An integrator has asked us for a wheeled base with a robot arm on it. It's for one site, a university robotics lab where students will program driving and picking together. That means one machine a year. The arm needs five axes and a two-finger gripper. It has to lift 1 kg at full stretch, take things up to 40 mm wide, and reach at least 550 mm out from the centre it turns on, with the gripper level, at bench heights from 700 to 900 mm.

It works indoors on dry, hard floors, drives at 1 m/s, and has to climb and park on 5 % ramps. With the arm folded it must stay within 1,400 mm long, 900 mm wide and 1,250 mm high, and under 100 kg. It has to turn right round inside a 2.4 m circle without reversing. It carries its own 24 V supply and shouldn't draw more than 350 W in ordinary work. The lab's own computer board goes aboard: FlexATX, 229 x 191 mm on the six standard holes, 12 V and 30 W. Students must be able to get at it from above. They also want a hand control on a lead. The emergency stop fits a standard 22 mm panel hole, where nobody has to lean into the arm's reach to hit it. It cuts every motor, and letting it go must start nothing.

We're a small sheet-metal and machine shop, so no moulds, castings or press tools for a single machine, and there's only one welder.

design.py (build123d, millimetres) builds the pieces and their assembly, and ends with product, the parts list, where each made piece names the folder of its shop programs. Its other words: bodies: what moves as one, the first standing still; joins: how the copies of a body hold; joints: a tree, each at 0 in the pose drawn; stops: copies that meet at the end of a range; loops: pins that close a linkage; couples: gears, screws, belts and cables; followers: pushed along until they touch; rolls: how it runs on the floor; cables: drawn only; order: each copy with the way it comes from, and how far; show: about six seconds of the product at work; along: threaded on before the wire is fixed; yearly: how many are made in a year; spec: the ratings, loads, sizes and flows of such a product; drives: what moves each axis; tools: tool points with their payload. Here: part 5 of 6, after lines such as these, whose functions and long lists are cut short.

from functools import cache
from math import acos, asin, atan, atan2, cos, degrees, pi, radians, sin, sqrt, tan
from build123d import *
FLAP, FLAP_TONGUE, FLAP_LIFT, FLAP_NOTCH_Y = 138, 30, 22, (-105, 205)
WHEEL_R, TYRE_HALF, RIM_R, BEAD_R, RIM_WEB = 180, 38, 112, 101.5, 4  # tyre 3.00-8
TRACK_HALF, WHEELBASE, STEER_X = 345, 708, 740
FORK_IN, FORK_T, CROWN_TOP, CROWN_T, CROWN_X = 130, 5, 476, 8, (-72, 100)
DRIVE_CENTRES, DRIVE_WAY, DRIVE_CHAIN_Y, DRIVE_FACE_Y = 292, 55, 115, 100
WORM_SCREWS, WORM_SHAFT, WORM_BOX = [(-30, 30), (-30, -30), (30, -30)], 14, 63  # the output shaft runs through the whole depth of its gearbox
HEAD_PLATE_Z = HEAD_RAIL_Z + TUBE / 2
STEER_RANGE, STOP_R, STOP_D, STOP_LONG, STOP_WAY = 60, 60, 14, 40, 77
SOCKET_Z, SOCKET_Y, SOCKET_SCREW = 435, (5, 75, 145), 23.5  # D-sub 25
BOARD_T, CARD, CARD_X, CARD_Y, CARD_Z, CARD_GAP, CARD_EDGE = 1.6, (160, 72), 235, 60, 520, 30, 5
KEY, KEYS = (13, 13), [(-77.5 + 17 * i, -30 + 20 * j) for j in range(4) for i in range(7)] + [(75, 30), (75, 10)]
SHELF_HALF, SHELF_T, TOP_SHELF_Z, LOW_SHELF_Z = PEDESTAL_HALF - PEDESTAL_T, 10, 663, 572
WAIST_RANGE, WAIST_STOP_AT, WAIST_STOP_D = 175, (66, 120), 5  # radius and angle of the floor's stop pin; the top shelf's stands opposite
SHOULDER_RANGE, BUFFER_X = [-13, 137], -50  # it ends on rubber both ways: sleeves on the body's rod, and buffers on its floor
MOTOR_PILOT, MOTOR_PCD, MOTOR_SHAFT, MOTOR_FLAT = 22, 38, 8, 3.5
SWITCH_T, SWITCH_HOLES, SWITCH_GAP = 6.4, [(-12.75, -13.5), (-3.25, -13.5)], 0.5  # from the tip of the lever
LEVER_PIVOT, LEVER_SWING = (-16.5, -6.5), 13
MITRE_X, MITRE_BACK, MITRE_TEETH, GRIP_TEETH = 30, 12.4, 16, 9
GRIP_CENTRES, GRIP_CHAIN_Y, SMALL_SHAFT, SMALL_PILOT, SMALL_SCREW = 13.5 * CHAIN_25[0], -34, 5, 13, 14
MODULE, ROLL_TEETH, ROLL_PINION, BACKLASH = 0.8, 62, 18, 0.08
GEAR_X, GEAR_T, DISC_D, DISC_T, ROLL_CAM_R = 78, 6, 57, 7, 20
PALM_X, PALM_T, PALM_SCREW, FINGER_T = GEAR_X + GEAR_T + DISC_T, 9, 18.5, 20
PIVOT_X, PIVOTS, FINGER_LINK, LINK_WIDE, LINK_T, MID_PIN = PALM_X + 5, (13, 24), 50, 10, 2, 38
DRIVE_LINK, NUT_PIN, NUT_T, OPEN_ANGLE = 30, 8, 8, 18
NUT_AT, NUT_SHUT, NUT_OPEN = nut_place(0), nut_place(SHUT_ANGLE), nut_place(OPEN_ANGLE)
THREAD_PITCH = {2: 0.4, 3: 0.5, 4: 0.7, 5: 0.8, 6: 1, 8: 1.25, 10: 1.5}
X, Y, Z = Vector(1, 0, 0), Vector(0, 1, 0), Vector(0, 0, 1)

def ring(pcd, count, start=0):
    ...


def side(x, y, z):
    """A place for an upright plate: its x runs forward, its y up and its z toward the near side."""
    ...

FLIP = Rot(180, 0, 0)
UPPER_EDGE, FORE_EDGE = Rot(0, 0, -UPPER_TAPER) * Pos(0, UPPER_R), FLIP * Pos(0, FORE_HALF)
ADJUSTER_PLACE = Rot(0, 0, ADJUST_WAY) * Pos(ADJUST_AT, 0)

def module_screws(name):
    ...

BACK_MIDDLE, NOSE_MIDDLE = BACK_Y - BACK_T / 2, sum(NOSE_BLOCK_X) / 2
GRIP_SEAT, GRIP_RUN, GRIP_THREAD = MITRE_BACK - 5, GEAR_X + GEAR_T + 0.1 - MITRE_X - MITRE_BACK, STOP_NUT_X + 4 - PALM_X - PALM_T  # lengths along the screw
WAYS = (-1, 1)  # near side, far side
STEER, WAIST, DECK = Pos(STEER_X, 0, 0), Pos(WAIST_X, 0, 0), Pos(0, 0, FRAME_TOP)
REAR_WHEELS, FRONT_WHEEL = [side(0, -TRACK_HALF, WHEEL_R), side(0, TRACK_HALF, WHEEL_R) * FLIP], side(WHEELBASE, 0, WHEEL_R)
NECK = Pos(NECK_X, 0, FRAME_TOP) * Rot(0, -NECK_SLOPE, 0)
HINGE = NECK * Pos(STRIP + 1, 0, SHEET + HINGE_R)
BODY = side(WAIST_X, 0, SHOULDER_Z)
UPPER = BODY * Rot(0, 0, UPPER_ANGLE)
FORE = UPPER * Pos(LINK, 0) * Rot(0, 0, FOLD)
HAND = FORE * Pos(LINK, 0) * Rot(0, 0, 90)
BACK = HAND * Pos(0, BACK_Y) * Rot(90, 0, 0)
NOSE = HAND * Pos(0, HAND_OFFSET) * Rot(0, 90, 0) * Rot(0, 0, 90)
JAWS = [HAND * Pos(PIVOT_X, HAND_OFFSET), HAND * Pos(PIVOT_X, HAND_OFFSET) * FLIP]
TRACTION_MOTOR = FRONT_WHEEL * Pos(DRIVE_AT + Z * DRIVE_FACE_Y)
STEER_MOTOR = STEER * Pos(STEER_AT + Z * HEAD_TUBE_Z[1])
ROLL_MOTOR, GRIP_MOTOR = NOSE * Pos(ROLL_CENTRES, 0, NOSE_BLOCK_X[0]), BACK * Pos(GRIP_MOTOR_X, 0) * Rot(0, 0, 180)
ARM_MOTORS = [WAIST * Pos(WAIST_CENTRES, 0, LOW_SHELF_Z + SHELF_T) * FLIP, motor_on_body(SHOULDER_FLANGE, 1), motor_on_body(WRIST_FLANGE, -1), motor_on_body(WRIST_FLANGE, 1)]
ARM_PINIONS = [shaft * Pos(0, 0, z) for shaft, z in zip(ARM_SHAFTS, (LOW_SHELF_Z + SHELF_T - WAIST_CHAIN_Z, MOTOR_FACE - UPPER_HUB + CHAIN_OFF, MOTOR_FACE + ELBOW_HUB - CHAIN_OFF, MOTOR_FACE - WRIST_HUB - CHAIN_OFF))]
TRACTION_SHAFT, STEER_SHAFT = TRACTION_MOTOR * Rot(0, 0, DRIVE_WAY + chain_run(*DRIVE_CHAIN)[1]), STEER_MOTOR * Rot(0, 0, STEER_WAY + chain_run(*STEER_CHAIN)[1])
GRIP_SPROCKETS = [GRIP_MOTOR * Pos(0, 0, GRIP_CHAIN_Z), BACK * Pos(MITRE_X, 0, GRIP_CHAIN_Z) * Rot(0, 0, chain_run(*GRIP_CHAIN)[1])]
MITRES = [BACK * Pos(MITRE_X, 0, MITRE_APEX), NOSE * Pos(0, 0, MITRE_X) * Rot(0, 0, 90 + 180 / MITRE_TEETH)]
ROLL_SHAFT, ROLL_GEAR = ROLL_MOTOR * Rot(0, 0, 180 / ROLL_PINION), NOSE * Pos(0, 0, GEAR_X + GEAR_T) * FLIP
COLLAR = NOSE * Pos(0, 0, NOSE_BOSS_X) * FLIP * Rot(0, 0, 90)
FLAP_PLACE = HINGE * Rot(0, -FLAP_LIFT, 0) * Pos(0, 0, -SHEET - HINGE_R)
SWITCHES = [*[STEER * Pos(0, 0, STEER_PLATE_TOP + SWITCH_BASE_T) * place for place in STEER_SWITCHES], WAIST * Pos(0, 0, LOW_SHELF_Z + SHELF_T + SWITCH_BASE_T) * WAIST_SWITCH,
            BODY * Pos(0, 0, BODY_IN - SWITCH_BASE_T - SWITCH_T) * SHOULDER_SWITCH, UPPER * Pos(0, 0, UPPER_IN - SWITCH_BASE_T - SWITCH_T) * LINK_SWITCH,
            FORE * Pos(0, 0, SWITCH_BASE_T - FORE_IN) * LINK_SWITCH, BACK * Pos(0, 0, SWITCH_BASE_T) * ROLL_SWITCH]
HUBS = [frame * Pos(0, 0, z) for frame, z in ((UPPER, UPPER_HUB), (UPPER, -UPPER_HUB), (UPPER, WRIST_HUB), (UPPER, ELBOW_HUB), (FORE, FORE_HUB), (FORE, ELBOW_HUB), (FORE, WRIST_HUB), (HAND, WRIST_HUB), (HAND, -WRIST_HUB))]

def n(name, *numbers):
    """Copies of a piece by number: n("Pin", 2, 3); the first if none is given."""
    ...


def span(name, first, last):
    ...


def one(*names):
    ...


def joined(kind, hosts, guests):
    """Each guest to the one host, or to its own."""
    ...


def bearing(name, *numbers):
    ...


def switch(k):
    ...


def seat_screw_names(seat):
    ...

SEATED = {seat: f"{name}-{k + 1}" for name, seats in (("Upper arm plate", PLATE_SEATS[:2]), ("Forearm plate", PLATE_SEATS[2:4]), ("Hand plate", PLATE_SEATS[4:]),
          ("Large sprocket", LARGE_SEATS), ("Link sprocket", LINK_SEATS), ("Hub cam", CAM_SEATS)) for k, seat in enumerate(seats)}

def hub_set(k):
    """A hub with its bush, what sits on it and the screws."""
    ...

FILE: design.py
def xyz(place, *point):
    return [round(v, 3) for v in (place * Pos(*point)).position]


def toward(place, *way):
    return [round(v, 5) for v in (place * Pos(*way)).position - place.position]


def hinge(name, on, moves, place, span=None, **more):
    return {"name": name, "type": "hinge", "on": on, "moves": moves, "at": xyz(place, 0, 0, 0), "axis": toward(place, 0, 0, 1), **({"range": span} if span else {}), **more}


def put(copies, way=None, travel=40):
    copies = [copies] if isinstance(copies, str) else copies
    return {"put": copies, "from": list(way), "travel": travel} if way else {"put": copies}


def led(copies, *path):
    return {"put": [copies] if isinstance(copies, str) else copies, "path": [list(move) for move in path]}


def wound(name):
    return {"put": [name], "in_place": "threaded"}


def group(name, *steps):
    return {"group": name, "steps": list(steps)}


ABOVE, BELOW, NEAR, FAR, AHEAD, BEHIND = (0, 0, 1), (0, 0, -1), (0, -1, 0), (0, 1, 0), (1, 0, 0), (-1, 0, 0)
SIDES = (NEAR, FAR)


def hub_steps(k):
    """Bush pressed into the hub, then what sits on it."""
    steps = [put(n("Joint hub", k + 1)), put(n("Joint bush", k + 1), NEAR, 25)]
    for seat, piece in SEATED.items():
        if seat[0] == k:
            steps += [put(piece, SIDES[seat[1] < 0], 20), put(seat_screw_names(seat), SIDES[seat[1] < 0], 20)]
    return steps


def switch_group(k, base):
    """A switch on its foot or pad."""
    screws = n("Switch screw", 2 * k - 1, 2 * k)
    out = toward(SWITCHES[k - 1], 0, 0, -1 if k in (4, 5) else 1)
    return group(f"switch {k}", put(base), put(switch(k), out, 20), put(screws, out, 20))


def switch_set(k):
    return n("Switch", k) + n("Switch screw", 2 * k - 1, 2 * k)


def motor_group(k):
    """Motor, brake, flange and pinion; the waist's motor has no brake, and its shelf for a flange."""
    place, out = ARM_PINIONS[k - 1], toward(ARM_PINIONS[k - 1], 0, 0, 1)
    flange = [put(n("Arm brake", k - 1), toward(place, 0, 0, -1), 40), put(n("Motor flange", k - 1), out, 50), put(span("Arm motor screw", 4 * k - 7, 4 * k - 4), out, 20)] if k > 1 else []
    return group(f"arm motor {k}", put(n("Arm motor", k) + n("Arm encoder", k) + n("Arm motor shaft", k)), *flange, put(n("Arm pinion", k), out, 50), put(n("Arm pinion screw", k), toward(place, 1, 0, 0), 10))


def made(material, finish, *names):
    return {name: {"folder": name.lower().replace(" ", "_"), "material": material, "finish": finish} for name in names}


def standard(size, *names, finish="blackened steel"):
    return {name: {"bought": size, "finish": finish} for name in names}


def bought(what, finish, material, grams, **more):
    return {"bought": what, "finish": finish, "material": material, "grams": grams, **more}


def thread(d, start, way, long, male=False, pitch=None):
    return {"male": male, "d": d, "pitch": pitch or THREAD_PITCH[d], "from": list(Vector(start)), "to": list(Vector(start) + way * long)}


STEEL, SHEET_STEEL, ALU, SHEET_ALU, BRASS = "mild steel S235", "steel DC01", "aluminium 6061-T6", "aluminium 5052-H32", "brass C360"
BLUE, BLACK, GREY, ZINC = "#1c3a6e paint", "black paint", "#8f9799 paint", "zinc steel"
ARM_MOTOR = "DC servo motor 12 V 3 A (5.4 A peak), spur geared 65.5:1, 1.7 N m (3.15 peak), with optical encoder"
ROLL_GEARMOTOR = "DC servo motor 12 V 1.5 A (2.7 A peak), spur geared 187:1, 0.35 N m (0.65 peak), with optical encoder"
GRIP_GEARMOTOR = "DC servo motor 12 V 1.5 A (2.7 A peak), spur geared 19.5:1, 0.15 N m (0.27 peak) at 420 rpm, with optical encoder"
TRACTION_GEARMOTOR = "DC motor 24 V 200 W 3000 rpm, worm geared 25:1, with spring-applied brake and 500-line encoder"
STEER_GEARMOTOR = "DC motor 24 V 50 W 1700 rpm, worm geared 80:1, self-locking"
WHEEL, MICROSWITCH, COMPUTER = "pneumatic wheel 3.00-8 on a three-spoke rim", "microswitch with humped hinge lever, 20 x 10 x 6.4, 1 A", "FlexATX computer board 12 V 30 W with its coolers"
worm_threads, hand_threads = [thread(6, p, -Z, 14) for p in WORM_SCREWS], [thread(3, (0, way * SMALL_SCREW), -Z, 8) for way in WAYS]
module_threads = lambda name: [thread(4, p, Z, 8) for p in module_screws(name)]

PIECES = {
    **made(STEEL, BLACK, "Lower rail", "Upper rail", "Frame post", "Cross member", "Upper brace", "Lower brace", "Head post", "Head rail", "Head plate", "Stop pin", "Axle beam",
           "Deck bearer", "Stand leg", "Stand rail", "Stand bush", "Stand tie", "Near fork plate", "Far fork plate", "Fork crown"),
    **made("structural steel S355", BLACK, "Stub axle", "Steering column"),
    **made(SHEET_STEEL, BLUE, "Near wheel cover", "Far wheel cover", "Near neck panel", "Far neck panel", "Rear panel", "Head wall", "Head front", "Head lid", "Neck strip", "Neck flap"),
    **made(SHEET_STEEL, BLACK, "Power tray", "Battery tray", "Battery strap"),
    **made(STEEL, ZINC, "Sensor bridge", "Chain adjuster", "End washer"),
    **made("steel C45", "blackened steel", "Wheel sprocket"),
    **made("steel C45", "steel", "Front axle", "Waist shaft", "Shoulder shaft", "Elbow shaft", "Wrist shaft"),
    **made("alloy steel 42CrMo4", "steel", "Shelf stop pin"),
    **made("stainless steel 303", "stainless steel", "Mitre shaft", "Grip screw", "Roll cam", "Spindle spacer"),
    **made(STEEL, "steel", "Rear hub sleeve", "Front hub sleeve", "Long axle sleeve", "Short axle sleeve", "Column sleeve", "Column spacer"),
    **made(ALU, "aluminium", "Rear hub", "Front hub", "Axle disc", "Outboard housing", "Head tube", "Steering plate", "Collar cam", "Magnet holder", "Sensor post", "Guard post", "Case post", "Switch pad", "Switch foot",
           "Foot bar", "Top shelf", "Bearing shelf", "Motor shelf", "Pedestal web", "Waist hub", "Body floor", "Body rod", "Joint hub", "Hub cam", "Short spacer", "Middle spacer", "Long spacer",
           "Motor flange", "Upper arm rod", "Forearm rod", "Hand plate", "Hand back", "Nose block", "Spindle collar", "Palm", "Finger"),
    **made("aluminium 7075-T6", "aluminium", "Waist sprocket", "Large sprocket", "Link sprocket"),
    **made(ALU, GREY, "Pedestal side", "Near body plate", "Far body plate", "Upper arm plate", "Forearm plate"),
    **made(ALU, BLACK, "Mounting plate"),
    **made(SHEET_ALU, BLACK, "Loop guard", "Case base", "Case hood", "Case cover", "Upper arm cover"),
    **made(SHEET_ALU, "white paint", "Power guard", "Forearm cover"),
    **made(SHEET_ALU, "aluminium", "Card foot"),
    **made(SHEET_ALU, "#b9dde6 paint", "Pendant face"),
    **made("phosphor bronze", "bronze", "Joint bush", "Mitre bush", "Guide pad"),
    **made(BRASS, "brass", "Roll gear", "Roll pinion", "Grip nut"),
    **made("brass C260", "brass", "Finger link", "Drive link"),
    **made("acetal (POM)", "#e4e1d2 plastic", "Spacer ring", "Roll disc", "Link roller"),
    **made("rubber NR", "black rubber", "Finger pad"),
    **made("PA12", "black plastic", "Lid cap", "Rear chain guard", "Front chain guard"),
    **made("PA12", "white plastic", "Pendant case"),
    **made("rubber NBR", "#6f9fe0 rubber", "Key mat", "Pendant key"),
    **made("FR4", "#1f6040 plastic", "Servo card", "Arm card", "Cart card", "Pendant board"),
    **standard("ISO7380 M3x6", "Sensor screw", "Computer screw", "Cover screw", "Link switch screw"),
    **standard("ISO7380 M3x8", "Charge socket screw", "Card screw", "Hand screw", "Body switch screw"),
    **standard("ISO7380 M3x12", "Grip motor screw"),
    **standard("ISO7380 M3x16", "Roll motor screw"),
    **standard("ISO7380 M4x8", "Skirt screw", "Tab screw", "Strap screw", "Power part screw", "Module screw", "Tray screw", "Case post screw", "Clip screw", finish=ZINC),
    **standard("ISO7380 M4x8", "Head front screw", "Case screw", "Guide pad screw", "Loop guard screw"),
    **standard("ISO7380 M4x10", "Waist sprocket screw", "Hub screw", "Rod screw"),
    **standard("ISO7380 M4x12", "Isolator screw", "Body screw", "Ear screw"),
    **standard("ISO7380 M4x16", "Outboard screw", "Pedestal screw", "Waist motor screw", "Body rod screw"),
    **standard("ISO7380 M5x10", "Sensor bridge screw", "Guard screw"),
    **standard("ISO7380 M5x12", "Waist end screw"),
    **standard("ISO7380 M5x16", "Sensor post screw"),
    **standard("ISO7380 M6x12", "Shaft screw"),
    **standard("ISO7380 M6x16", "Steering motor screw", "Traction motor screw"),
    **standard("ISO7380 M6x20", "Foot screw"),
    **standard("ISO7380 M8x16", "Wheel sprocket screw"),
    **standard("ISO4762 M2x10", "Switch screw"),
    **standard("ISO4762 M3x8", "Switch foot screw"),
    **standard("ISO4762 M3x12", "Plug screw", finish=ZINC),
    **standard("ISO4762 M3x20", "Palm screw"),
    **standard("ISO4762 M4x20", "Adjuster screw", finish=ZINC),
    **standard("ISO4762 M6x16", "Head tube screw"),
    **standard("ISO10642 M4x10", "Arm motor screw"),
    **standard("ISO10642 M5x16", "Steering plate screw", "Flange screw"),
    **standard("ISO4017 M6x50", "Tension bolt", finish=ZINC),
    **standard("ISO4017 M8x16", "Wheel bolt", finish=ZINC),
    **standard("ISO4017 M8x25", "Mounting bolt"),
    **standard("ISO4017 M10x25", "Axle bolt", finish=ZINC),
    **standard("ISO4026 M3x3", "Mitre screw"),
    **standard("ISO4026 M3x4", "Hand set screw"),
    **standard("ISO4026 M4x4", "Arm pinion screw"),
    **standard("ISO4026 M4x6", "Collar cam screw"),
    **standard("ISO4026 M5x6", "Cart pinion screw"),
    **standard("ISO4026 M5x8", "Steering sprocket screw"),
    **standard("TAPPING 4.2x13", "Deck screw", "Neck screw", "Rear panel screw", "Head wall screw", "Neck strip screw", "Case foot screw"),
    **standard("TAPPING 4.2x16", "Chain guard screw"),
    **standard("TAPPING 2.9x9.5", "Lid cap screw", "Pendant screw", finish=ZINC),
    **standard("ISO4032 M3", "Charge socket nut", "Card nut", finish=ZINC),
    **standard("ISO4032 M4", "Isolator nut", "Clip nut", finish=ZINC),
    **standard("ISO4035 M6", "Stop nut", "Tension nut", finish=ZINC),
    **standard("ISO10511 M20x1.5", "Column nut", finish=ZINC),
    **standard("ISO7040 M16", "Axle nut", finish=ZINC),
    **standard("ISO7089 M20", "Column washer", finish=ZINC),
    **standard("CLINCH M3", "Cover nut", finish=ZINC),
    **standard("CLINCH M4", "Loop guard nut", "Tab nut", "Rear panel nut", "Head front nut", "Tray nut", "Rail nut", "Case nut", "Ear nut", finish=ZINC),
    **standard("STANDOFF M3x8", "Computer standoff", finish=ZINC),
    **standard("RIVET 3x3.2", "Hinge rivet", finish="aluminium"),
    **standard("ISO2338 3x12", "Shelf dowel", finish="steel"),
    **standard("ISO2338 3x20", "Nut pin", finish="steel"),
    **standard("FOOT 10x3", "Floor buffer", finish="black rubber"),
    **standard("DIN6799 2.3", "Pin clip"),
    **{f"{name} bearing {part}": {"bought": f"BEARING {number}", "finish": finish} for part, finish in (("inner", "steel"), ("outer", "blackened steel"))
       for name, number in (("Wheel", 6004), ("Steering", 6205), ("Outboard", 6001), ("Waist", 6805), ("Thrust", 6804), ("Roll", 6801))},
    "Tyre": bought(WHEEL, "black rubber", "rubber NR", 1700),
    "Rim": bought(WHEEL, "#9a9c92 paint", "aluminium A356", 900),
    "Traction motor": bought(TRACTION_GEARMOTOR, "aluminium", "aluminium A380", 4100, threads=worm_threads),
    "Traction shaft": bought(TRACTION_GEARMOTOR, "steel", "steel C45", 130),
    "Motor spacer": bought("hexagon spacer M6 x 30, male and female", ZINC, "free-cutting steel 11SMnPb30", 19, threads=[thread(6, (0, 0, 0), Z, 14), thread(6, (0, 0, FORK_IN - DRIVE_FACE_Y), Z, 10, True)]),
    "Steering motor": bought(STEER_GEARMOTOR, "aluminium", "aluminium A380", 2000, threads=worm_threads),
    "Steering shaft": bought(STEER_GEARMOTOR, "steel", "steel C45", 125),
    "Cart pinion": bought("sprocket 06B, 15 teeth, bore 14 with keyway", "blackened steel", "steel C45", 110, threads=[thread(5, (17, 0, -9.5), -X, 7.7)]),
    "Steering sprocket": bought("sprocket 06B, 45 teeth, bore 25 with keyway", "blackened steel", "steel C45", 720, threads=[thread(5, (25, 0, -15), -X, 9.2)]),
    "Traction chain": bought("roller chain 06B, 84 links with joining link", "blackened steel", "steel C45", 330),
    "Steering chain": bought("roller chain 06B, 60 links with joining link", "blackened steel", "steel C45", 235),
    "Column key": bought("parallel key DIN 6885 A 8x7x18", "steel", "steel C45", 7),
    "Waist key": bought("parallel key DIN 6885 A 4x4x14", "steel", "steel C45", 1.6),
    "Floor stop pin": bought("hardened dowel pin ISO 8734 A 5 m6 x 16", "steel", "bearing steel 100Cr6", 2.4),
    "Sensor magnet": bought("disc magnet NdFeB N35 6 x 3, diametrically magnetised", "nickel", "NdFeB", 0.6),
    "Steering sensor": bought("absolute magnetic angle sensor, 12 bit, 5 V", "black plastic", "PBT-GF30", 30),
    "Switch": bought(MICROSWITCH, "black plastic", "PBT-GF30", 2),
    "Switch lever": bought(MICROSWITCH, "stainless steel", "stainless spring steel 301", 0.2),
    "Stop button": bought("emergency stop button, latching, 22 mm, 24 V 6 A", "red plastic", "PC", 55, threads=[thread(22, (0, 0, 0), -Z, 12, True, 1.5)]),
    "Reset button": bought("push button, momentary, 22 mm, 24 V 6 A", "blue plastic", "PC", 30, threads=[thread(22, (0, 0, 0), -Z, 12, True, 1.5)]),
    "Button ring": bought("locking ring M22 x 1.5", "black plastic", "PA6-GF30", 3, threads=[thread(22, (0, 0, 0), Z, 6, False, 1.5)]),
    "Cable clip": bought("nylon P-clip for a 4 mm lead", "black plastic", "PA6", 0.5),
    "Charge socket": bought("charging socket, 3 poles, 24 V 6 A", "black plastic", "PA6-GF30", 15),
    "Isolator": bought("battery isolator key switch 24 V 100 A", "#8c8d82 plastic", "PA6-GF30", 90),
    "Fixed leaf": bought("friction hinge 40 x 36, 0.8 N m, stop at 90 degrees", BLUE, "zinc", 16),
    "Moving leaf": bought("friction hinge 40 x 36, 0.8 N m, stop at 90 degrees", BLUE, "zinc", 11),
    "Battery": bought("sealed lead-acid battery 12 V 18 Ah", "#3a3d40 plastic", "ABS", 5400),
    "Strap foam": bought("self-adhesive EPDM foam strip, 6 mm", "black rubber", "foam", 4),
    "Strap stud": bought("shoulder screw M4, shoulder 6 x 2", "stainless steel", "stainless steel 303", 2.5, threads=[thread(4, (0, 0, 0), -Z, 5, True)]),
    "Contactor": bought("contactor 24 V 80 A, coil 12 V 7 W", "black plastic", "PBT-GF30", 210),
    "Fuse holder": bought("fuse holder with a 50 A fuse", "black plastic", "PBT-GF30", 50),
    "Fuse block": bought("blade fuse block, four separate ways, with fuses of 7.5, 5, 20 and 10 A", "black plastic", "PBT-GF30", 60),
    "Bus block": bought("negative bus block 100 A", "black plastic", "PBT-GF30", 55),
    "Arm converter": bought("DC converter 24 V to 12 V 27.5 A, current-limited, with three pairs of output terminals", "aluminium", SHEET_ALU, 1100, threads=module_threads("arm")),
    "Logic converter": bought("DC converter 24 V to 12 V 6 A", "aluminium", SHEET_ALU, 280, threads=module_threads("logic")),
    "Traction bridge": bought("H-bridge module 24 V 25 A with current sensing", "aluminium", SHEET_ALU, 300, threads=module_threads("traction")),
    "Steering bridge": bought("H-bridge module 24 V 10 A with current sensing", "aluminium", SHEET_ALU, 110, threads=module_threads("steering")),
    "Socket": bought("D-sub 25 panel socket, turned contacts, 7.5 A a pin", "nickel", "PBT-GF30", 12, threads=[thread(3, (way * SOCKET_SCREW, 0), -Z, 4) for way in WAYS]),
    "Jack post": bought("D-sub jack post M3 x 5", "nickel", BRASS, 1, threads=[thread(3, (0, 0, 0), Z, 4), thread(3, (0, 0, 5), Z, 5, True)]),
    "Plug": bought("D-sub 25 plug with hood, turned contacts, 7.5 A a pin", "#b5b5a8 plastic", "ABS", 28),
    "Shoulder bumper": bought("rubber buffer sleeve 8 x 13 x 10", "black rubber", "rubber NR", 1),
    "Grip thrust bearing": bought("thrust ball bearing F6-12M, 6 x 12 x 4.5, greased", "steel", "bearing steel 100Cr6", 2.2),
    "Grip buffer": bought("rubber buffer ring 6 x 10 x 4", "black rubber", "rubber NBR", 0.3),
    "Motor tie": bought("cable tie 3.6 x 150", "white plastic", "PA6", 0.7),
    "Loom tie": bought("cable tie 3.6 x 100", "white plastic", "PA6", 0.4),
    "Finger pin": bought("clevis pin 3 x 25, grooved for an E-clip", "stainless steel", "stainless steel 303", 1.5),
    "Frame plug": bought("ribbed plug for square tube 25 x 1.5", "black plastic", "HDPE", 3),
    "Stand plug": bought("ribbed plug for square tube 20 x 1.5", "black plastic", "HDPE", 2),
    "Cord gland": bought("cable gland M10 x 1.5 with cord grip, 3 to 5.5 mm", "#d8d4bc plastic", "PA6", 2, threads=[thread(10, (0, 0, 0), -Z, 7, True)]),
    "Gland ring": bought("locking ring M10 x 1.5", "#d8d4bc plastic", "PA6", 0.5, threads=[thread(10, (0, 0, 0), Z, 3)]),
    "Grommet": bought("grommet for a 25 mm hole", "black rubber", "rubber EPDM", 2),
    "Computer board": bought(COMPUTER, "#2f5a3c plastic", "FR4", 380),
    "Processor cooler": bought(COMPUTER, "aluminium", "aluminium 6063-T6", 190),
    "Chipset sink": bought(COMPUTER, BLACK, "aluminium 6063-T6", 55),
    "Computer power socket": bought(COMPUTER, "white plastic", "PA6", 8),
    "Card spacer": bought("hexagon spacer M3 x 30, male and female", "nickel", BRASS, 6, threads=[thread(3, (0, 0, 0), Z, 8), thread(3, (0, 0, CARD_GAP), Z, 6, True)]),
    "Display": bought("liquid-crystal display 8 x 2, I2C, 5 V", "#7d9678 plastic", "glass", 9),
    "Stop key": bought("self-adhesive membrane key 16 x 16", "#e06a6a plastic", "PET", 0.5),
    "Arm motor": bought(ARM_MOTOR, "brass", "zinc", 480, threads=[thread(4, p, -Z, 9) for p in ring(MOTOR_PCD, 4, 45)]),
    "Arm encoder": bought(ARM_MOTOR, "black plastic", "ABS", 25),
    "Arm brake": bought("spring-applied brake 12 V 3 W, 0.04 N m, with hand lever, built onto the arm motor's tail and wired to its encoder's socket", "blackened steel", "steel C45", 130),
    "Arm motor shaft": bought(ARM_MOTOR, "steel", "steel C45", 20),
    "Arm pinion": bought("sprocket ANSI 25, 9 teeth, bore 8", "blackened steel", "steel C45", 15, threads=[thread(4, (8, 0, -8), -X, 4)]),
    "Waist chain": bought("roller chain ANSI 25, 50 links with joining link", "blackened steel", "steel C45", 42),
    "Shoulder chain": bought("roller chain ANSI 25, 86 links with joining link", "blackened steel", "steel C45", 72),
    "Relay chain": bought("roller chain ANSI 25, 88 links with joining link", "blackened steel", "steel C45", 74),
    "Link chain": bought("roller chain ANSI 25, 100 links with joining link", "blackened steel", "steel C45", 84),
    "Grip chain": bought("roller chain ANSI 25, 36 links with joining link", "blackened steel", "steel C45", 30),
    "Roll motor": bought(ROLL_GEARMOTOR, "brass", "zinc", 190, threads=hand_threads),
    "Roll encoder": bought(ROLL_GEARMOTOR, "black plastic", "ABS", 14),
    "Roll motor shaft": bought(ROLL_GEARMOTOR, "steel", "steel C45", 4),
    "Grip motor": bought(GRIP_GEARMOTOR, "brass", "zinc", 180, threads=hand_threads),
    "Grip encoder": bought(GRIP_GEARMOTOR, "black plastic", "ABS", 14),
    "Grip motor shaft": bought(GRIP_GEARMOTOR, "steel", "steel C45", 4),
    "Grip sprocket": bought("sprocket ANSI 25, 9 teeth, bore 5", "steel", "steel C45", 10, threads=[thread(3, (5.8, 0, 6), -X, 3.3)]),
    "Mitre gear": bought("mitre gear, module 0.8, 16 teeth, bore 5", "brass", BRASS, 5, threads=[thread(3, (5.5, 0, 10), -X, 3)]),
}

PIECES["Grip screw"]["threads"] = [thread(6, (0, 0, PALM_X + PALM_T - MITRE_X - 5), Z, GRIP_THREAD, True)]
PIECES["Grip nut"]["threads"] = [thread(6, (0, 0, -NUT_T / 2), Z, NUT_T)]

BODIES = {
    "cart": one("Lower rail"),
    **{f"{name} rear wheel": n("Tyre", k) + n("Rim", k) + n("Rear hub", k) + span("Wheel bolt", 4 * k - 3, 4 * k) + n("Wheel bearing outer", 2 * k - 1, 2 * k) for name, k in (("near", 1), ("far", 2))},
    "fork": one("Near fork plate", "Far fork plate", "Fork crown", "Steering column", "Front axle", "Long axle sleeve", "Short axle sleeve", "Front hub sleeve", "Traction motor", "Outboard housing",
                "Outboard bearing outer", "Traction chain", "Column sleeve", "Collar cam", "Collar cam screw", "Column key", "Steering sprocket", "Steering sprocket screw", "Column washer", "Column nut", "Column spacer",
                "Magnet holder", "Sensor magnet", "Rear chain guard", "Front chain guard")
    + n("Stop pin", 3) + n("Wheel bearing inner", 5, 6) + n("Axle disc", 1, 2) + n("Axle bolt", 1, 2) + n("Chain adjuster", 1, 2) + span("Adjuster screw", 1, 4) + n("Tension bolt", 1, 2)
    + n("Tension nut", 1, 2) + span("Chain guard screw", 1, 4)
    + n("Motor spacer", 1, 2, 3) + n("Traction motor screw", 1, 2, 3) + n("Outboard screw", 1, 2, 3) + n("Steering bearing inner", 1, 2),
    "front wheel": n("Tyre", 3) + n("Rim", 3) + span("Wheel bolt", 9, 12) + one("Front hub", "Wheel sprocket") + span("Wheel sprocket screw", 1, 4) + n("Wheel bearing outer", 5, 6),
    "traction shaft": one("Traction shaft", "Cart pinion", "Cart pinion screw", "Outboard bearing inner"),
    "steering shaft": one("Steering shaft") + n("Cart pinion", 2) + n("Cart pinion screw", 2),
    "flap": one("Neck flap") + n("Moving leaf", 1, 2) + span("Hinge rivet", 5, 8),
    "body": one("Waist bearing inner", "Thrust bearing inner", "Waist shaft", "Waist key", "Waist hub", "Waist sprocket", "End washer", "Waist end screw", "Body floor", "Floor stop pin", "Near body plate", "Far body plate",
                "Body rod", "Shoulder shaft", "Shoulder chain", "Short spacer", "Long spacer", "Switch pad")
    + n("Collar cam", 2) + n("Collar cam screw", 2) + n("Waist sprocket screw", 1, 2, 3) + n("Arm motor", 2, 3, 4) + n("Arm encoder", 2, 3, 4) + n("Arm brake", 1, 2, 3) + n("Motor flange", 1, 2, 3) + span("Arm motor screw", 1, 12)
    + span("Ear nut", 1, 4) + span("Ear screw", 1, 4) + span("Flange screw", 1, 4) + span("Body screw", 1, 6) + n("Body rod screw", 1, 2) + n("Shoulder bumper", 1, 2) + n("Floor buffer", 1, 2)
    + span("Guide pad", 1, 6) + span("Guide pad screw", 1, 6) + n("Relay chain", 1, 2) + n("Shaft screw", 1, 2) + n("Spacer ring", 1, 2) + switch_set(4) + n("Body switch screw", 1, 2),
    **{f"{name} motor shaft": n("Arm motor shaft", k) + n("Arm pinion", k) + n("Arm pinion screw", k) for k, name in enumerate(("waist", "shoulder", "elbow", "wrist"), 1)},
    "upper arm": hub_set(0) + hub_set(1) + one("Elbow shaft", "Middle spacer", "Upper arm cover") + n("Shaft screw", 3, 4) + n("Spacer ring", 3) + n("Long spacer", 2) + n("Upper arm rod", 1, 2, 3)
    + span("Rod screw", 1, 6) + span("Cover nut", 1, 4) + span("Cover screw", 1, 4) + n("Link chain", 1, 2) + switch_set(5) + n("Switch pad", 2) + n("Link switch screw", 1, 2),
    "wrist relay": hub_set(2),
    "elbow relay": hub_set(3),
    "forearm": hub_set(4) + hub_set(5) + one("Wrist shaft", "Forearm cover", "Loom tie") + n("Shaft screw", 5, 6) + n("Spacer ring", 4, 5) + n("Forearm rod", 1, 2, 3)
    + span("Rod screw", 7, 12) + span("Cover nut", 5, 8) + span("Cover screw", 5, 8) + n("Link chain", 3) + switch_set(6) + n("Switch pad", 3) + n("Link switch screw", 3, 4),
    "wrist idler": hub_set(6),
    "hand": hub_set(7) + hub_set(8) + one("Hand back", "Nose block", "Roll motor", "Roll encoder", "Grip motor", "Grip encoder", "Grip chain", "Mitre bush") + span("Hand screw", 1, 10)
    + n("Roll bearing outer", 1, 2) + n("Roll motor screw", 1, 2) + n("Grip motor screw", 1, 2) + switch_set(7) + n("Switch foot", 4) + n("Switch foot screw", 7, 8) + n("Motor tie", 1, 2, 3),
    "roll motor shaft": one("Roll motor shaft", "Roll pinion", "Hand set screw"),
    "palm": one("Roll gear", "Roll cam", "Spindle spacer", "Spindle collar", "Roll disc", "Grip thrust bearing", "Palm") + n("Hand set screw", 2) + n("Roll bearing inner", 1, 2) + n("Palm screw", 1, 2) + n("Finger pin", 1, 2, 6, 7) + n("Pin clip", 1, 2, 6, 7),
    "grip motor shaft": one("Grip motor shaft", "Grip sprocket") + n("Hand set screw", 3),
    "mitre shaft": one("Mitre shaft", "Mitre gear", "Mitre screw") + n("Grip sprocket", 2) + n("Hand set screw", 4),
    "grip screw": one("Grip screw", "Stop nut", "Grip buffer") + n("Mitre gear", 2) + n("Mitre screw", 2),
    "grip nut": one("Grip nut") + n("Nut pin", 1, 2),
    **{f"switch lever {k}": n("Switch lever", k) for k, _ in enumerate(SWITCHES, 1)},
    **{name: copies for k in (1, 2) for name, copies in {
        f"inner links {k}": n("Finger link", 4 * k - 3, 4 * k - 2),
        f"outer links {k}": n("Finger link", 4 * k - 1, 4 * k) + n("Link roller", k) + n("Finger pin", 5 * k - 2) + n("Pin clip", 5 * k - 2),
        f"drive links {k}": n("Drive link", 2 * k - 1, 2 * k),
        f"finger {k}": n("Finger", k) + n("Finger pad", k) + n("Finger pin", 5 * k - 1, 5 * k) + n("Pin clip", 5 * k - 1, 5 * k)}.items()},
}

# Set screws, the gripper's stop nut and all plain screws on the fork and the arm go in with medium thread-locker; they stand here as threads alone
# The gripper's screw, its journals and thrust bearing, the mitres and the roll gears get lithium grease with MoS2; bushes, pins and chains get oil.
JOINS = [
    # MIG fillets round each tube's end, along the axle beam and the plates, and round the bushes
    *[join for k in (1, 2) for join in (
        *joined("weld", f"Lower rail-{k}", n("Frame post", 2 * k - 1, 2 * k) + n("Cross member", 1, 3) + one("Axle beam")),
        *joined("weld", f"Upper rail-{k}", n("Frame post", 2 * k - 1, 2 * k) + n("Cross member", 2, 4, 5, 6) + n("Upper brace", k) + n("Deck bearer", 2 * k - 1, 2 * k)),
        *joined("weld", f"Lower brace-{k}", n("Frame post", 2 * k)),
        *joined("weld", f"Head post-{k}", n("Upper brace", k) + n("Lower brace", k) + n("Head rail", k)),
        *joined("weld", f"Head rail-{k}", n("Cross member", 7, 8)),
        *joined("weld", f"Cross member-{2 * k}", n("Stand leg", 2 * k - 1, 2 * k)),
        *joined("weld", f"Stand rail-{k}", n("Stand leg", 2 * k - 1, 2 * k) + n("Stand bush", 2 * k - 1, 2 * k) + n("Stand tie", 1, 2)))],
    *joined("weld", "Head plate-1", n("Cross member", 7, 8) + n("Stop pin", 1, 2)),
    *joined("weld", "Axle beam-1", n("Stub axle", 1, 2)),
    *joined("weld", "Fork crown-1", one("Near fork plate", "Far fork plate", "Steering column") + n("Stop pin", 3)),
    # Bearings and bushes
    *joined("press", n("Rear hub", 1, 1, 2, 2) + n("Front hub", 1, 1), span("Wheel bearing outer", 1, 6)),
    *joined("press", "Head tube-1", n("Steering bearing outer", 1, 2)),
    *joined("press", "Nose block-1", n("Roll bearing outer", 1, 2)),
    *joined("press", one("Outboard housing", "Top shelf", "Bearing shelf", "Hand back", "Traction shaft"),
            one("Outboard bearing outer", "Waist bearing outer", "Thrust bearing outer", "Mitre bush", "Outboard bearing inner")),
    *joined("press", span("Joint hub", 1, 9), span("Joint bush", 1, 9)),
    *joined("glue", "Waist shaft-1", one("Waist bearing inner")),  # retaining compound, which sets once the lower bearing has taken the weight
    # Pins
    *joined("press", "Grip nut-1", n("Nut pin", 1, 2)),
    *joined("press", "Roll gear-1", one("Roll cam")),
    *joined("press", "Top shelf-1", n("Shelf dowel", 1, 2, 5, 6) + one("Shelf stop pin")),
    *joined("press", "Bearing shelf-1", n("Shelf dowel", 3, 4, 7, 8)),
    *joined("press", "Body floor-1", one("Floor stop pin")),
    # Clinch nuts, standoffs and plugs
    *joined("press", n("Near neck panel", 1, 1) + n("Far neck panel", 1, 1), span("Tab nut", 1, 4)),
    *joined("press", "Rear panel-1", span("Rear panel nut", 1, 4) + span("Loop guard nut", 1, 4)),
    *joined("press", "Head front-1", span("Head front nut", 1, 6)),
    *joined("press", "Power tray-1", span("Tray nut", 1, 8) + span("Rail nut", 1, 4)),
    *joined("press", "Battery tray-1", n("Tray nut", 9, 10) + span("Rail nut", 5, 8)),
    *joined("press", "Case base-1", span("Case nut", 1, 4)),
    *joined("press", "Case cover-1", span("Computer standoff", 1, 6)),
    *joined("press", n("Near body plate", 1, 1) + one("Far body plate", "Near body plate"), span("Ear nut", 1, 4)),
    *joined("press", "Upper arm cover-1", span("Cover nut", 1, 4)),
    *joined("press", "Forearm cover-1", span("Cover nut", 5, 8)),
    *joined("press", n("Lower rail", 1, 2) + n("Head rail", 1, 2) + n("Head post", 1, 2), span("Frame plug", 1, 6)),
    *joined("press", n("Stand rail", 1, 2, 1, 2) + span("Deck bearer", 1, 4), span("Stand plug", 1, 8)),
    *joined("snap", "Case base-1", span("Grommet", 1, 5)),
    *joined("snap", "Case hood-1", n("Grommet", 6)),
    *joined("tie", "Grip motor-1", n("Motor tie", 1, 2, 3)),
    *joined("glue", "Battery strap-1", span("Strap foam", 1, 3)),
    *joined("glue", "Computer board-1", one("Processor cooler", "Chipset sink")),  # they come on the bought board, on clips and thermal paste
    *joined("glue", n("Arm encoder", 2, 3, 4), n("Arm brake", 1, 2, 3)),  # they come built onto the bought motors
    *joined("glue", "Body rod-1", n("Shoulder bumper", 1, 2)),
    *joined("glue", "Body floor-1", n("Floor buffer", 1, 2)),
    *joined("glue", "Stop nut-1", one("Grip buffer")),
    *joined("glue", n("Finger", 1, 2), n("Finger pad", 1, 2)),
    *joined("glue", "Pendant face-1", one("Key mat", "Display", "Stop key")),  # the mat is glued along its rim only, so that the keys can sink
    *joined("glue", "Key mat-1", span("Pendant key", 1, len(KEYS))),
    *joined("glue", "Magnet holder-1", one("Steering column", "Sensor magnet")),
    *joined("rests", "Near wheel cover-1", one("Pendant case")),
]

# The body that carries each switch, and the cam that works it
SWITCH_CAMS = [("cart", "Collar cam-1"), ("cart", "Collar cam-1"), ("cart", "Collar cam-2"), ("body", "Upper arm plate-1"), ("upper arm", "Hub cam-1"), ("forearm", "Hub cam-2"), ("hand", "Roll cam-1")]

JOINTS = [
    hinge("near rear wheel", "cart", "near rear wheel", side(0, -TRACK_HALF, WHEEL_R) * FLIP),
    hinge("far rear wheel", "cart", "far rear wheel", REAR_WHEELS[1]),
    hinge("steering", "cart", "fork", STEER * Pos(0, 0, HEAD_PLATE_Z + 40), [-STEER_RANGE, STEER_RANGE]),
    hinge("steering motor", "cart", "steering shaft", STEER_MOTOR),
    hinge("traction", "fork", "front wheel", FRONT_WHEEL * FLIP),
    hinge("traction motor", "fork", "traction shaft", TRACTION_MOTOR * FLIP),
    hinge("flap", "cart", "flap", HINGE * Rot(90, 0, 0), [-FLAP_LIFT, 90 - FLAP_LIFT], holds_by=["Fixed leaf-1", "Moving leaf-1"]),
    hinge("waist", "cart", "body", WAIST * Pos(0, 0, TOP_SHELF_Z), [-WAIST_RANGE, WAIST_RANGE]),
    hinge("waist motor", "cart", "waist motor shaft", ARM_MOTORS[0] * FLIP),
    hinge("shoulder", "body", "upper arm", BODY, SHOULDER_RANGE),
    hinge("shoulder motor", "body", "shoulder motor shaft", ARM_MOTORS[1] * FLIP),
    hinge("elbow", "upper arm", "forearm", FORE, [-174, 6]),
    hinge("elbow relay", "upper arm", "elbow relay", HUBS[3]),
    hinge("elbow motor", "body", "elbow motor shaft", ARM_MOTORS[2]),
    hinge("wrist pitch", "forearm", "hand", HAND, [-215, 35]),
    hinge("wrist idler", "forearm", "wrist idler", HUBS[6]),
    hinge("wrist relay", "upper arm", "wrist relay", HUBS[2]),
    hinge("wrist motor", "body", "wrist motor shaft", ARM_MOTORS[3] * FLIP),
    hinge("wrist roll", "hand", "palm", NOSE * Pos(0, 0, NOSE_MIDDLE), [-540, 540]),
    hinge("roll motor", "hand", "roll motor shaft", ROLL_MOTOR),
    hinge("grip screw", "hand", "grip screw", NOSE * Pos(0, 0, GEAR_X)),
    hinge("mitre shaft", "hand", "mitre shaft", BACK * Pos(MITRE_X, 0)),
    hinge("grip motor", "hand", "grip motor shaft", GRIP_MOTOR),
    {"name": "gripper", "type": "slide", "on": "palm", "moves": "grip nut", "at": xyz(NOSE, 0, 0, PIVOT_X + NUT_AT), "axis": toward(NOSE, 0, 0, 1), "range": [NUT_SHUT - NUT_AT, NUT_OPEN - NUT_AT]},
    *[joint for k, jaw in enumerate(JAWS, 1) for joint in (
        hinge(f"inner links {k}", "palm", f"inner links {k}", jaw * Pos(0, PIVOTS[0])),
        hinge(f"outer links {k}", "palm", f"outer links {k}", jaw * Pos(0, PIVOTS[1])),
        hinge(f"drive links {k}", "grip nut", f"drive links {k}", jaw * Pos(NUT_AT, NUT_PIN)),
        hinge(f"finger {k}", f"outer links {k}", f"finger {k}", jaw * Pos(FINGER_LINK, PIVOTS[1])))],
    *[hinge(f"switch lever {k}", body, f"switch lever {k}", place * Pos(*LEVER_PIVOT, SWITCH_T / 2) * FLIP, [0, LEVER_SWING]) for k, (place, (body, _)) in enumerate(zip(SWITCHES, SWITCH_CAMS), 1)],
]


def chained(follows, drive, follower, driver, chain):
    return {"follows": follows, "drive": drive, "between": [follower, driver], "belt": chain}


# Each ratio holds while the joints before it stand still. In truth the elbow and wrist motors set their link's angle to the floor,
# and a turn of the wrist moves the gripper's nut by one pitch, which the grip motor takes out
COUPLES = [
    chained("traction motor", "traction", "Cart pinion-1", "Wheel sprocket-1", "Traction chain-1"),
    chained("steering motor", "steering", "Cart pinion-2", "Steering sprocket-1", "Steering chain-1"),
    chained("waist motor", "waist", "Arm pinion-1", "Waist sprocket-1", "Waist chain-1"),
    chained("shoulder motor", "shoulder", "Arm pinion-2", "Large sprocket-1", "Shoulder chain-1"),
    chained("elbow relay", "elbow", "Link sprocket-1", "Link sprocket-2", "Link chain-1"),
    chained("elbow motor", "elbow relay", "Arm pinion-3", "Large sprocket-2", "Relay chain-1"),
    chained("wrist idler", "wrist pitch", "Link sprocket-5", "Link sprocket-6", "Link chain-3"),
    chained("wrist relay", "wrist idler", "Link sprocket-3", "Link sprocket-4", "Link chain-2"),
    chained("wrist motor", "wrist relay", "Arm pinion-4", "Large sprocket-3", "Relay chain-2"),
    {"follows": "roll motor", "drive": "wrist roll", "ratio": -ROLL_TEETH / ROLL_PINION, "between": ["Roll pinion-1", "Roll gear-1"]},
    {"follows": "grip screw", "drive": "gripper", "ratio": -360 / THREAD_PITCH[6], "between": ["Grip screw-1", "Grip nut-1"]},
    {"follows": "mitre shaft", "drive": "grip screw", "ratio": -1, "between": ["Mitre gear-1", "Mitre gear-2"]},
    chained("grip motor", "mitre shaft", "Grip sprocket-1", "Grip sprocket-2", "Grip chain-1"),
]

# With 1 kg at full reach the joints carry 15, 7.6 and 2 N m. The chains lead the outer joints' share back to the body,
# so the shoulder's drive gives 7.4 N m of it, the elbow's 5.7 and the wrist's 2. The peaks are those at the cards' current limits, 5.4 and 2.7 A.
# Stopped or unpowered, the arm's motors are shorted by the cards' relays and its three brakes close: 0.04 N m on a motor's tail holds 21 N m at the joint.
# The waist homes at a tenth of its torque: it turns left until it meets its switch, or its stop pin and then comes back to the switch.
# The links' lengths are measured anew for the controller whenever their chains have been tensioned.
# 100 N at the gripper's nut is 18 N or more on each finger.
DRIVES = [
    {"joint": "traction", "by": ["Traction motor-1", "Traction shaft-1"], "rated": 20, "peak": 30, "speed": 360, "brake": True},
    {"joint": "steering", "by": ["Steering motor-1", "Steering shaft-1"], "rated": 25, "peak": 45, "speed": 42},
    {"joint": "waist", "by": ["Arm motor-1", "Arm motor shaft-1"], "rated": 6.5, "peak": 12, "speed": 60},
    {"joint": "shoulder", "by": ["Arm motor-2", "Arm motor shaft-2"], "rated": 13, "peak": 24, "speed": 30, "brake": True},
    {"joint": "elbow", "by": ["Arm motor-3", "Arm motor shaft-3"], "rated": 12.5, "peak": 23, "speed": 30, "with": "shoulder", "brake": True},
    {"joint": "wrist pitch", "by": ["Arm motor-4", "Arm motor shaft-4"], "rated": 12, "peak": 22, "speed": 30, "with": "elbow", "brake": True},
    {"joint": "wrist roll", "by": ["Roll motor-1", "Roll motor shaft-1"], "rated": 1.1, "peak": 2, "speed": 60},
    {"joint": "gripper", "by": ["Grip motor-1", "Grip motor shaft-1"], "rated": 100, "peak": 180, "speed": 7, "with": "wrist roll"},
]

NECK_UP, SLANT = toward(NECK, 0, 0, 1), [(sqrt(0.5), way * sqrt(0.5), 0) for way in WAYS]
ORDER = [
    # Frame, welded in a jig and powder-coated before its plugs go in
    put(one("Lower rail")), put(n("Cross member", 1, 3), FAR), put(n("Lower rail", 2), FAR), put(span("Frame post", 1, 4), ABOVE), put("Axle beam-1", ABOVE),
    put("Stub axle-1", NEAR), put("Stub axle-2", FAR), put(n("Upper rail", 1, 2), ABOVE), put(n("Cross member", 2, 4, 5, 6), ABOVE),
    put(n("Upper brace", 1, 2) + n("Lower brace", 1, 2), AHEAD), put(n("Head post", 1, 2), AHEAD), put(n("Head rail", 1, 2), AHEAD), put(n("Cross member", 7, 8), ABOVE),
    put("Head plate-1", ABOVE), put(n("Stop pin", 1, 2), BELOW), put(span("Stand leg", 1, 4), ABOVE), put(n("Stand rail", 1, 2), ABOVE), put(n("Stand tie", 1, 2), ABOVE),
    put(span("Stand bush", 1, 4) + span("Deck bearer", 1, 4), ABOVE),
    put(span("Frame plug", 1, 4), AHEAD, 20), put(n("Frame plug", 5, 6), BELOW, 20), put(n("Stand plug", 1, 2, 5, 6), NEAR), put(n("Stand plug", 3, 4, 7, 8), FAR),
    # Supply. In service the strap's near screw is taken out from above and the strap slid off rearward; each battery is then slid to the near side and lifted out beside the case.
    group("power tray", put("Power tray-1"), put(span("Tray nut", 1, 8), BELOW), put(span("Rail nut", 1, 4), ABOVE), put(one("Contactor", "Fuse holder", "Fuse block", "Bus block"), ABOVE),
          put(span("Power part screw", 1, 8), ABOVE), put(span("Guard post", 1, 4), ABOVE), put(span("Guard screw", 1, 4), BELOW)),
    group("battery tray", put("Battery tray-1"), put(n("Tray nut", 9, 10), BELOW), put(span("Rail nut", 5, 8) + one("Strap stud"), ABOVE)),
    led("@power tray", (0, 0, 4.5), (0, -520, 0)), led("@battery tray", (0, 0, 8), (0, -520, 0)), put(span("Tray screw", 1, 8), BELOW),
    led("Battery-2", (0, -156, 0), (0, 0, 240)), led("Battery-1", (0, -80, 0), (0, 0, 240)),
    group("strap", put("Battery strap-1"), put(span("Strap foam", 1, 3), BELOW, 180)), led("@strap", (-25, 0, 0), (0, 0, 240)), put("Strap screw-1", ABOVE),
    led("Power guard-1", (0, 0, 2), (-320, 0, 0)), put(span("Guard screw", 5, 8), ABOVE),
    # Rear wheels
    *[step for k, (out, inward) in enumerate((SIDES, SIDES[::-1]), 1) for step in (
        group(f"rear hub {k}", put(n("Rear hub", k)), put(bearing("Wheel", 2 * k - 1), inward), put(n("Rear hub sleeve", k), out, 60), put(bearing("Wheel", 2 * k), out)),
        put(f"@rear hub {k}", out, 100), put(n("Axle nut", k), out), put(n("Tyre", k) + n("Rim", k), out, 100), put(span("Wheel bolt", 4 * k - 3, 4 * k), out))],
    # Fork and steering. The fork is welded and powder-coated before the rest goes on; its column slides through the bearings by hand.
    group("head tube", put("Head tube-1"), put(bearing("Steering", 1), BELOW), put("Column spacer-1", ABOVE, 130), put(bearing("Steering", 2), ABOVE)),
    put("@head tube", ABOVE, 60), put(span("Head tube screw", 1, 4), BELOW),
    group("fork",
          put("Fork crown-1"), put(one("Steering column") + n("Stop pin", 3), ABOVE), put("Near fork plate-1", NEAR), put("Far fork plate-1", FAR),
          group("traction motor", put(one("Traction motor", "Traction shaft")), put(n("Motor spacer", 1, 2, 3), NEAR), put("Cart pinion-1", NEAR, 60), put("Cart pinion screw-1", toward(TRACTION_SHAFT, 1, 0, 0), 15)),
          led("@traction motor", (0, 50, 0), (320, 0, 0)), put(n("Traction motor screw", 1, 2, 3), NEAR),
          # The outboard bearing is pressed on by its inner ring, with the anvil on the rear end of the gearbox's shaft
          group("outboard bearing", put("Outboard housing-1"), put(bearing("Outboard"), NEAR)), put("@outboard bearing", NEAR), put(n("Outboard screw", 1, 2, 3), NEAR),
          group("front wheel", put("Front hub-1"), put(bearing("Wheel", 5), FAR), put("Front hub sleeve-1", NEAR, 150), put(bearing("Wheel", 6), NEAR), put("Wheel sprocket-1", NEAR),
                put(span("Wheel sprocket screw", 1, 4), NEAR), put(n("Tyre", 3) + n("Rim", 3), FAR, 100), put(span("Wheel bolt", 9, 12), FAR), put("Long axle sleeve-1", FAR), put("Short axle sleeve-1", NEAR)),
          put("@front wheel", BELOW, 300), put("Front axle-1", FAR, 300), wound("Traction chain-1"),
          *[put(copies, way) for k, way in enumerate(SIDES, 1) for copies in (n("Axle disc", k), n("Axle bolt", k), n("Chain adjuster", k), n("Adjuster screw", 2 * k - 1, 2 * k))],
          *[group(f"tension bolt {k}", put(n("Tension bolt", k)), put(n("Tension nut", k), toward(FRONT_WHEEL * ADJUSTER_PLACE, -1, 0, 0), 50)) for k in (1, 2)],
          put(["@tension bolt 1", "@tension bolt 2"], toward(FRONT_WHEEL * ADJUSTER_PLACE, 1, 0, 0), 60),
          put("Rear chain guard-1", BEHIND, 340), put("Front chain guard-1", AHEAD, 340), put(span("Chain guard screw", 1, 4), NEAR)),
    put("@fork", BELOW, 260),
    group("steering plate", put("Steering plate-1"), put(one("Steering motor", "Steering shaft"), BELOW, 60), put(n("Steering motor screw", 1, 2, 3), ABOVE),
          put("Cart pinion-2", ABOVE), put("Cart pinion screw-2", toward(STEER_SHAFT, 1, 0, 0), 15), put(n("Sensor post", 1, 2), ABOVE), put(n("Sensor post screw", 1, 2), BELOW)),
    put("@steering plate", ABOVE, 160), put(n("Steering plate screw", 1, 2, 3), ABOVE), put("Column sleeve-1", ABOVE, 90), put("Collar cam-1", ABOVE, 90), put("Collar cam screw-1", BEHIND, 15),
    switch_group(1, "Switch foot-1"), switch_group(2, "Switch foot-2"), put(["@switch 1", "@switch 2"], ABOVE), put(span("Switch foot screw", 1, 4), ABOVE),
    put("Column key-1", AHEAD, 20), put("Steering sprocket-1", ABOVE, 80), put("Steering sprocket screw-1", AHEAD, 15), put("Column washer-1", ABOVE, 50), put("Column nut-1", ABOVE, 50),
    put("Magnet holder-1", ABOVE), put("Sensor magnet-1", ABOVE), wound("Steering chain-1"), put("Sensor bridge-1", ABOVE), put(n("Sensor bridge screw", 1, 2), ABOVE), put("Steering sensor-1", ABOVE), put(n("Sensor screw", 1, 2), ABOVE),
    # Controller case. It is wired open; no lead passes through the cover, which lifts straight off with the computer and the unplugged cards.
    group("case base", put("Case base-1"), put(span("Case nut", 1, 4), BELOW, 10), put(n("Grommet", 1, 2), ABOVE), put(n("Grommet", 3, 4, 5), FAR), put(n("Socket", 1, 2, 3), AHEAD, 25), put(span("Jack post", 1, 6), BEHIND),
          put(one("Arm converter", "Logic converter", "Traction bridge", "Steering bridge") + n("Case post", 1, 2), ABOVE, 100), put(span("Module screw", 1, 8) + n("Case post screw", 1, 2), BELOW)),
    led("@case base", (0, 0, 6), (100, 0, 0), (0, 0, 200)), put(span("Case foot screw", 1, 4), ABOVE),
    group("case hood", put("Case hood-1"), put("Grommet-6", ABOVE)), led("@case hood", (0, 0, 7), (100, 0, 0), (0, 0, 200)), put(n("Case screw", 1, 2), ABOVE),
    group("cards", put("Servo card-1"), put(span("Card spacer", 1, 4), AHEAD), put(n("Card foot", 1, 2), BEHIND), put(span("Card screw", 1, 4), BEHIND),
          *[step for k, card in enumerate(n("Servo card", 2, 3) + one("Arm card"), 1) for step in (put(card, AHEAD), put(span("Card spacer", 4 * k + 1, 4 * k + 4), AHEAD))],
          put("Cart card-1", AHEAD), put(n("Card foot", 3, 4), AHEAD), put(span("Card nut", 1, 4), AHEAD)),
    group("case cover", put("Case cover-1"), put(span("Computer standoff", 1, 6), BELOW), put("@cards", ABOVE), put(span("Card screw", 5, 8), ABOVE), put(span("Card nut", 5, 8), BELOW),
          put(one("Computer board", "Processor cooler", "Chipset sink", "Computer power socket"), ABOVE), put(span("Computer screw", 1, 6), ABOVE)),
    put("@case cover", ABOVE, 100), put(span("Case screw", 3, 6), ABOVE), put(n("Plug", 1, 2, 3), BEHIND, 80), put(span("Plug screw", 1, 6), BEHIND),
    # Hand. The near finger links carry their pins into the palm; all else is stacked on these from the far side.
    *[group(f"{name} link {k}", put(n("Finger link", 4 * k - link)), put(n("Finger pin", *[5 * k - pin for pin in own]), NEAR)) for k in (1, 2) for name, link, own in (("inner", 3, (4, 1)), ("outer", 1, (3, 2, 0)))],
    group("gripper", put("Roll gear-1"), put("Roll cam-1", ABOVE, 10), put("Grip screw-1", BELOW), put("Grip thrust bearing-1", BELOW, 60), put("Roll disc-1", BELOW, 60), put("Palm-1", BELOW, 60), put(n("Palm screw", 1, 2), BELOW),
          group("grip nut", put("Grip nut-1"), put(n("Nut pin", 1, 2), NEAR)), put("@grip nut", BELOW), put("Grip buffer-1", BELOW), put("Stop nut-1", BELOW), put(n("Drive link", 1, 3), NEAR),
          put(["@inner link 1", "@inner link 2"], NEAR), put(["@outer link 1", "@outer link 2"], NEAR), put(n("Link roller", 1, 2), FAR), put(n("Drive link", 2, 4), FAR), put(n("Finger", 1, 2), FAR),
          put(n("Finger link", 2, 4, 6, 8), FAR), put(span("Pin clip", 1, 10), ABOVE, 5), put(n("Finger pad", 1, 2), BELOW)),
    group("hand back", put("Hand back-1"), put("Mitre bush-1", BEHIND), put("Mitre shaft-1", BEHIND), put("Mitre gear-1", AHEAD), put("Mitre screw-1", BELOW, 10),
          put(one("Grip motor", "Grip encoder", "Grip motor shaft"), AHEAD), put(n("Grip motor screw", 1, 2), BEHIND), put(n("Grip sprocket", 1, 2), BEHIND),
          *[put(n("Hand set screw", k), toward(place, 1, 0, 0), 10) for k, place in enumerate(GRIP_SPROCKETS, 3)], wound("Grip chain-1")),
    *[group(f"hub {k}", *hub_steps(k)) for k in (2, 3, 4, 6, 7, 8)],
    switch_group(3, "Switch foot-3"), *[switch_group(k + 3, f"Switch pad-{k}") for k in (1, 2, 3)], switch_group(7, "Switch foot-4"),
    group("hand", put("Nose block-1"), put(bearing("Roll", 2), BELOW), put("Spindle spacer-1", ABOVE), put(bearing("Roll", 1), ABOVE),
          put(one("Roll motor", "Roll encoder", "Roll motor shaft"), ABOVE), put(n("Roll motor screw", 1, 2), BELOW), put("Roll pinion-1", BELOW), put("Hand set screw-1", toward(ROLL_SHAFT, 1, 0, 0), 10),
          put("@gripper", BELOW, 60), put("Spindle collar-1", ABOVE, 130), put("Hand set screw-2", toward(COLLAR, 1, 0, 0), 10), put("Mitre gear-2", ABOVE, 130), put("Mitre screw-2", toward(MITRES[1], 1, 0, 0), 10),
          put("@switch 7", BEHIND), put(n("Switch foot screw", 7, 8), BEHIND),
          put("@hand back", BEHIND, 130), put("@hub 7", NEAR), put(span("Hand screw", 1, 5), NEAR), put("@hub 8", FAR), put(span("Hand screw", 6, 10), FAR)),
    # The far plates get their shafts and rods first
    group("forearm cover", put("Forearm cover-1"), put(n("Cover nut", 5, 6), FAR, 20), put(n("Cover nut", 7, 8), NEAR, 20)),
    group("far forearm", *hub_steps(5), put("@switch 6", NEAR), put(n("Link switch screw", 3, 4), FAR), put("Wrist shaft-1", NEAR), put("Shaft screw-6", FAR),
          *[step for k in (1, 2, 3) for step in (put(n("Forearm rod", k), NEAR), put(n("Rod screw", k + 9), FAR))], put("@forearm cover", NEAR), put(n("Cover screw", 7, 8), FAR)),
    group("far upper arm", *hub_steps(1), put("Elbow shaft-1", NEAR), put("Shaft screw-4", FAR), *[step for k in (1, 2, 3) for step in (put(n("Upper arm rod", k), NEAR), put(n("Rod screw", k + 3), FAR))]),
    group("near upper arm", *hub_steps(0), put("@switch 5", FAR), put(n("Link switch screw", 1, 2), NEAR)),
    group("upper arm cover", put("Upper arm cover-1"), put(n("Cover nut", 1, 2), FAR, 20), put(n("Cover nut", 3, 4), NEAR, 20)),
    *[motor_group(k) for k in (1, 2, 3, 4)],
    group("near body plate", put("Near body plate-1"), put(n("Ear nut", 1, 2, 4), FAR), put("@arm motor 2", NEAR, 60), put(n("Ear screw", 1, 2), NEAR), put("@arm motor 4", NEAR, 60), put("Ear screw-4", NEAR),
          put(n("Guide pad", 1, 2, 3), FAR), put(n("Guide pad screw", 1, 2, 3), NEAR), put("@switch 4", FAR), put(n("Body switch screw", 1, 2), NEAR)),
    group("body rod", put("Body rod-1"), put("Shoulder bumper-1", NEAR), put("Shoulder bumper-2", FAR)),
    group("far body plate", put("Far body plate-1"), put("Ear nut-3", NEAR), put("@arm motor 3", FAR, 60), put("Ear screw-3", FAR), put("@body rod", NEAR), put("Body rod screw-2", FAR),
          put(n("Guide pad", 4, 5, 6), NEAR), put(n("Guide pad screw", 4, 5, 6), FAR), put("Shoulder shaft-1", NEAR), put("Shaft screw-2", FAR)),
    # Pedestal: both shelves are stacked on the waist shaft, and the sides go on their dowels
    group("top shelf", put("Top shelf-1"), put(bearing("Waist"), ABOVE), put("Shelf stop pin-1", ABOVE), put(n("Shelf dowel", 1, 2), NEAR), put(n("Shelf dowel", 5, 6), FAR)),
    group("bearing shelf", put("Bearing shelf-1"), put(bearing("Thrust"), ABOVE), put(n("Shelf dowel", 3, 4), NEAR), put(n("Shelf dowel", 7, 8), FAR), put("@switch 3", ABOVE), put(n("Switch foot screw", 5, 6), ABOVE)),
    group("body floor", put("Body floor-1"), put("Floor stop pin-1", BELOW), put(n("Floor buffer", 1, 2), ABOVE)),
    group("arm",
          put("Waist shaft-1"), put("@top shelf", BELOW, 150), put("Collar cam-2", BELOW), put("Collar cam screw-2", BEHIND), put("Waist key-1", AHEAD, 10), put("@bearing shelf", BELOW, 50),
          put("Waist hub-1", BELOW), put("Waist sprocket-1", BELOW), put(n("Waist sprocket screw", 1, 2, 3), BELOW), put("End washer-1", BELOW), put("Waist end screw-1", BELOW),
          put("Pedestal side-2", FAR), put(span("Pedestal screw", 11, 14), FAR), put("Motor shelf-1", NEAR), put(n("Pedestal screw", 15, 16), FAR), put("Pedestal web-1", NEAR), put(n("Pedestal screw", 17, 18), FAR),
          put("Foot bar-2", NEAR), put(n("Pedestal screw", 19, 20), FAR), put("Pedestal side-1", NEAR), put("Foot bar-1", BELOW), put(span("Pedestal screw", 1, 10), NEAR),
          put("@arm motor 1", ABOVE, 170), put(span("Waist motor screw", 1, 4), BELOW), wound("Waist chain-1"), put("Mounting plate-1", BELOW), put(span("Foot screw", 1, 4), BELOW),
          put("@body floor", ABOVE), put(span("Flange screw", 1, 4), ABOVE), put("@far body plate", FAR, 160), put(n("Body screw", 4, 5, 6), FAR),
          # The links are stacked on their fixed shafts from the near side, one piece at a time
          *[put(piece, NEAR, 160) for piece in ("Spacer ring-2", "@far upper arm", "@hub 3", "Middle spacer-1", "@far forearm", "Spacer ring-5", "@hand", "Spacer ring-4", "Long spacer-2", "@hub 6", "@hub 4")],
          put(n("Shaft screw", 5) + span("Rod screw", 7, 9) + n("Cover screw", 5, 6), NEAR), wound("Link chain-3"),
          *[put(piece, NEAR, 160) for piece in ("Spacer ring-3", "Long spacer-1", "@hub 2", "Short spacer-1", "@near upper arm")],
          put(n("Shaft screw", 3) + span("Rod screw", 1, 3), NEAR), wound("Link chain-1"), wound("Link chain-2"),
          put("@upper arm cover", toward(UPPER * UPPER_EDGE, 0, 1, 0)), put(n("Cover screw", 1, 2), NEAR), put(n("Cover screw", 3, 4), FAR), put("Spacer ring-1", NEAR),
          # The motors' chains are joined last, and tensioned at the ear screws from outside
          put("@near body plate", NEAR, 60), put(span("Body screw", 1, 3) + one("Body rod screw", "Shaft screw"), NEAR), wound("Shoulder chain-1"), wound("Relay chain-1"), wound("Relay chain-2"),
          *[{"put": [tie], "in_place": "tied"} for tie in n("Motor tie", 1, 2, 3) + one("Loom tie")]),
    put("@arm", ABOVE, 60), put(span("Mounting bolt", 1, 4), ABOVE, 45),
    # Panels
    group("rear panel", put("Rear panel-1"), put(n("Rear panel nut", 1, 2), FAR), put(n("Rear panel nut", 3, 4), NEAR), put("Charge socket-1", BEHIND, 50),
          put(n("Charge socket screw", 1, 2), BEHIND), put(n("Charge socket nut", 1, 2), AHEAD), put(span("Loop guard nut", 1, 4), AHEAD)),
    put("@rear panel", BEHIND, 60), put(span("Rear panel screw", 1, 4), BEHIND),
    group("flap", put("Neck strip-1"), put(n("Fixed leaf", 1, 2) + n("Moving leaf", 1, 2), NECK_UP), put(span("Hinge rivet", 1, 4), NECK_UP),
          put("Neck flap-1", toward(FLAP_PLACE, 0, 0, -1)), put(span("Hinge rivet", 5, 8), toward(FLAP_PLACE, 0, 0, 1))),
    put("@flap", ABOVE, 120), put(span("Neck strip screw", 1, 4), NECK_UP), put("Head wall-1", ABOVE, 170), put(n("Head wall screw", 1, 2), BEHIND),
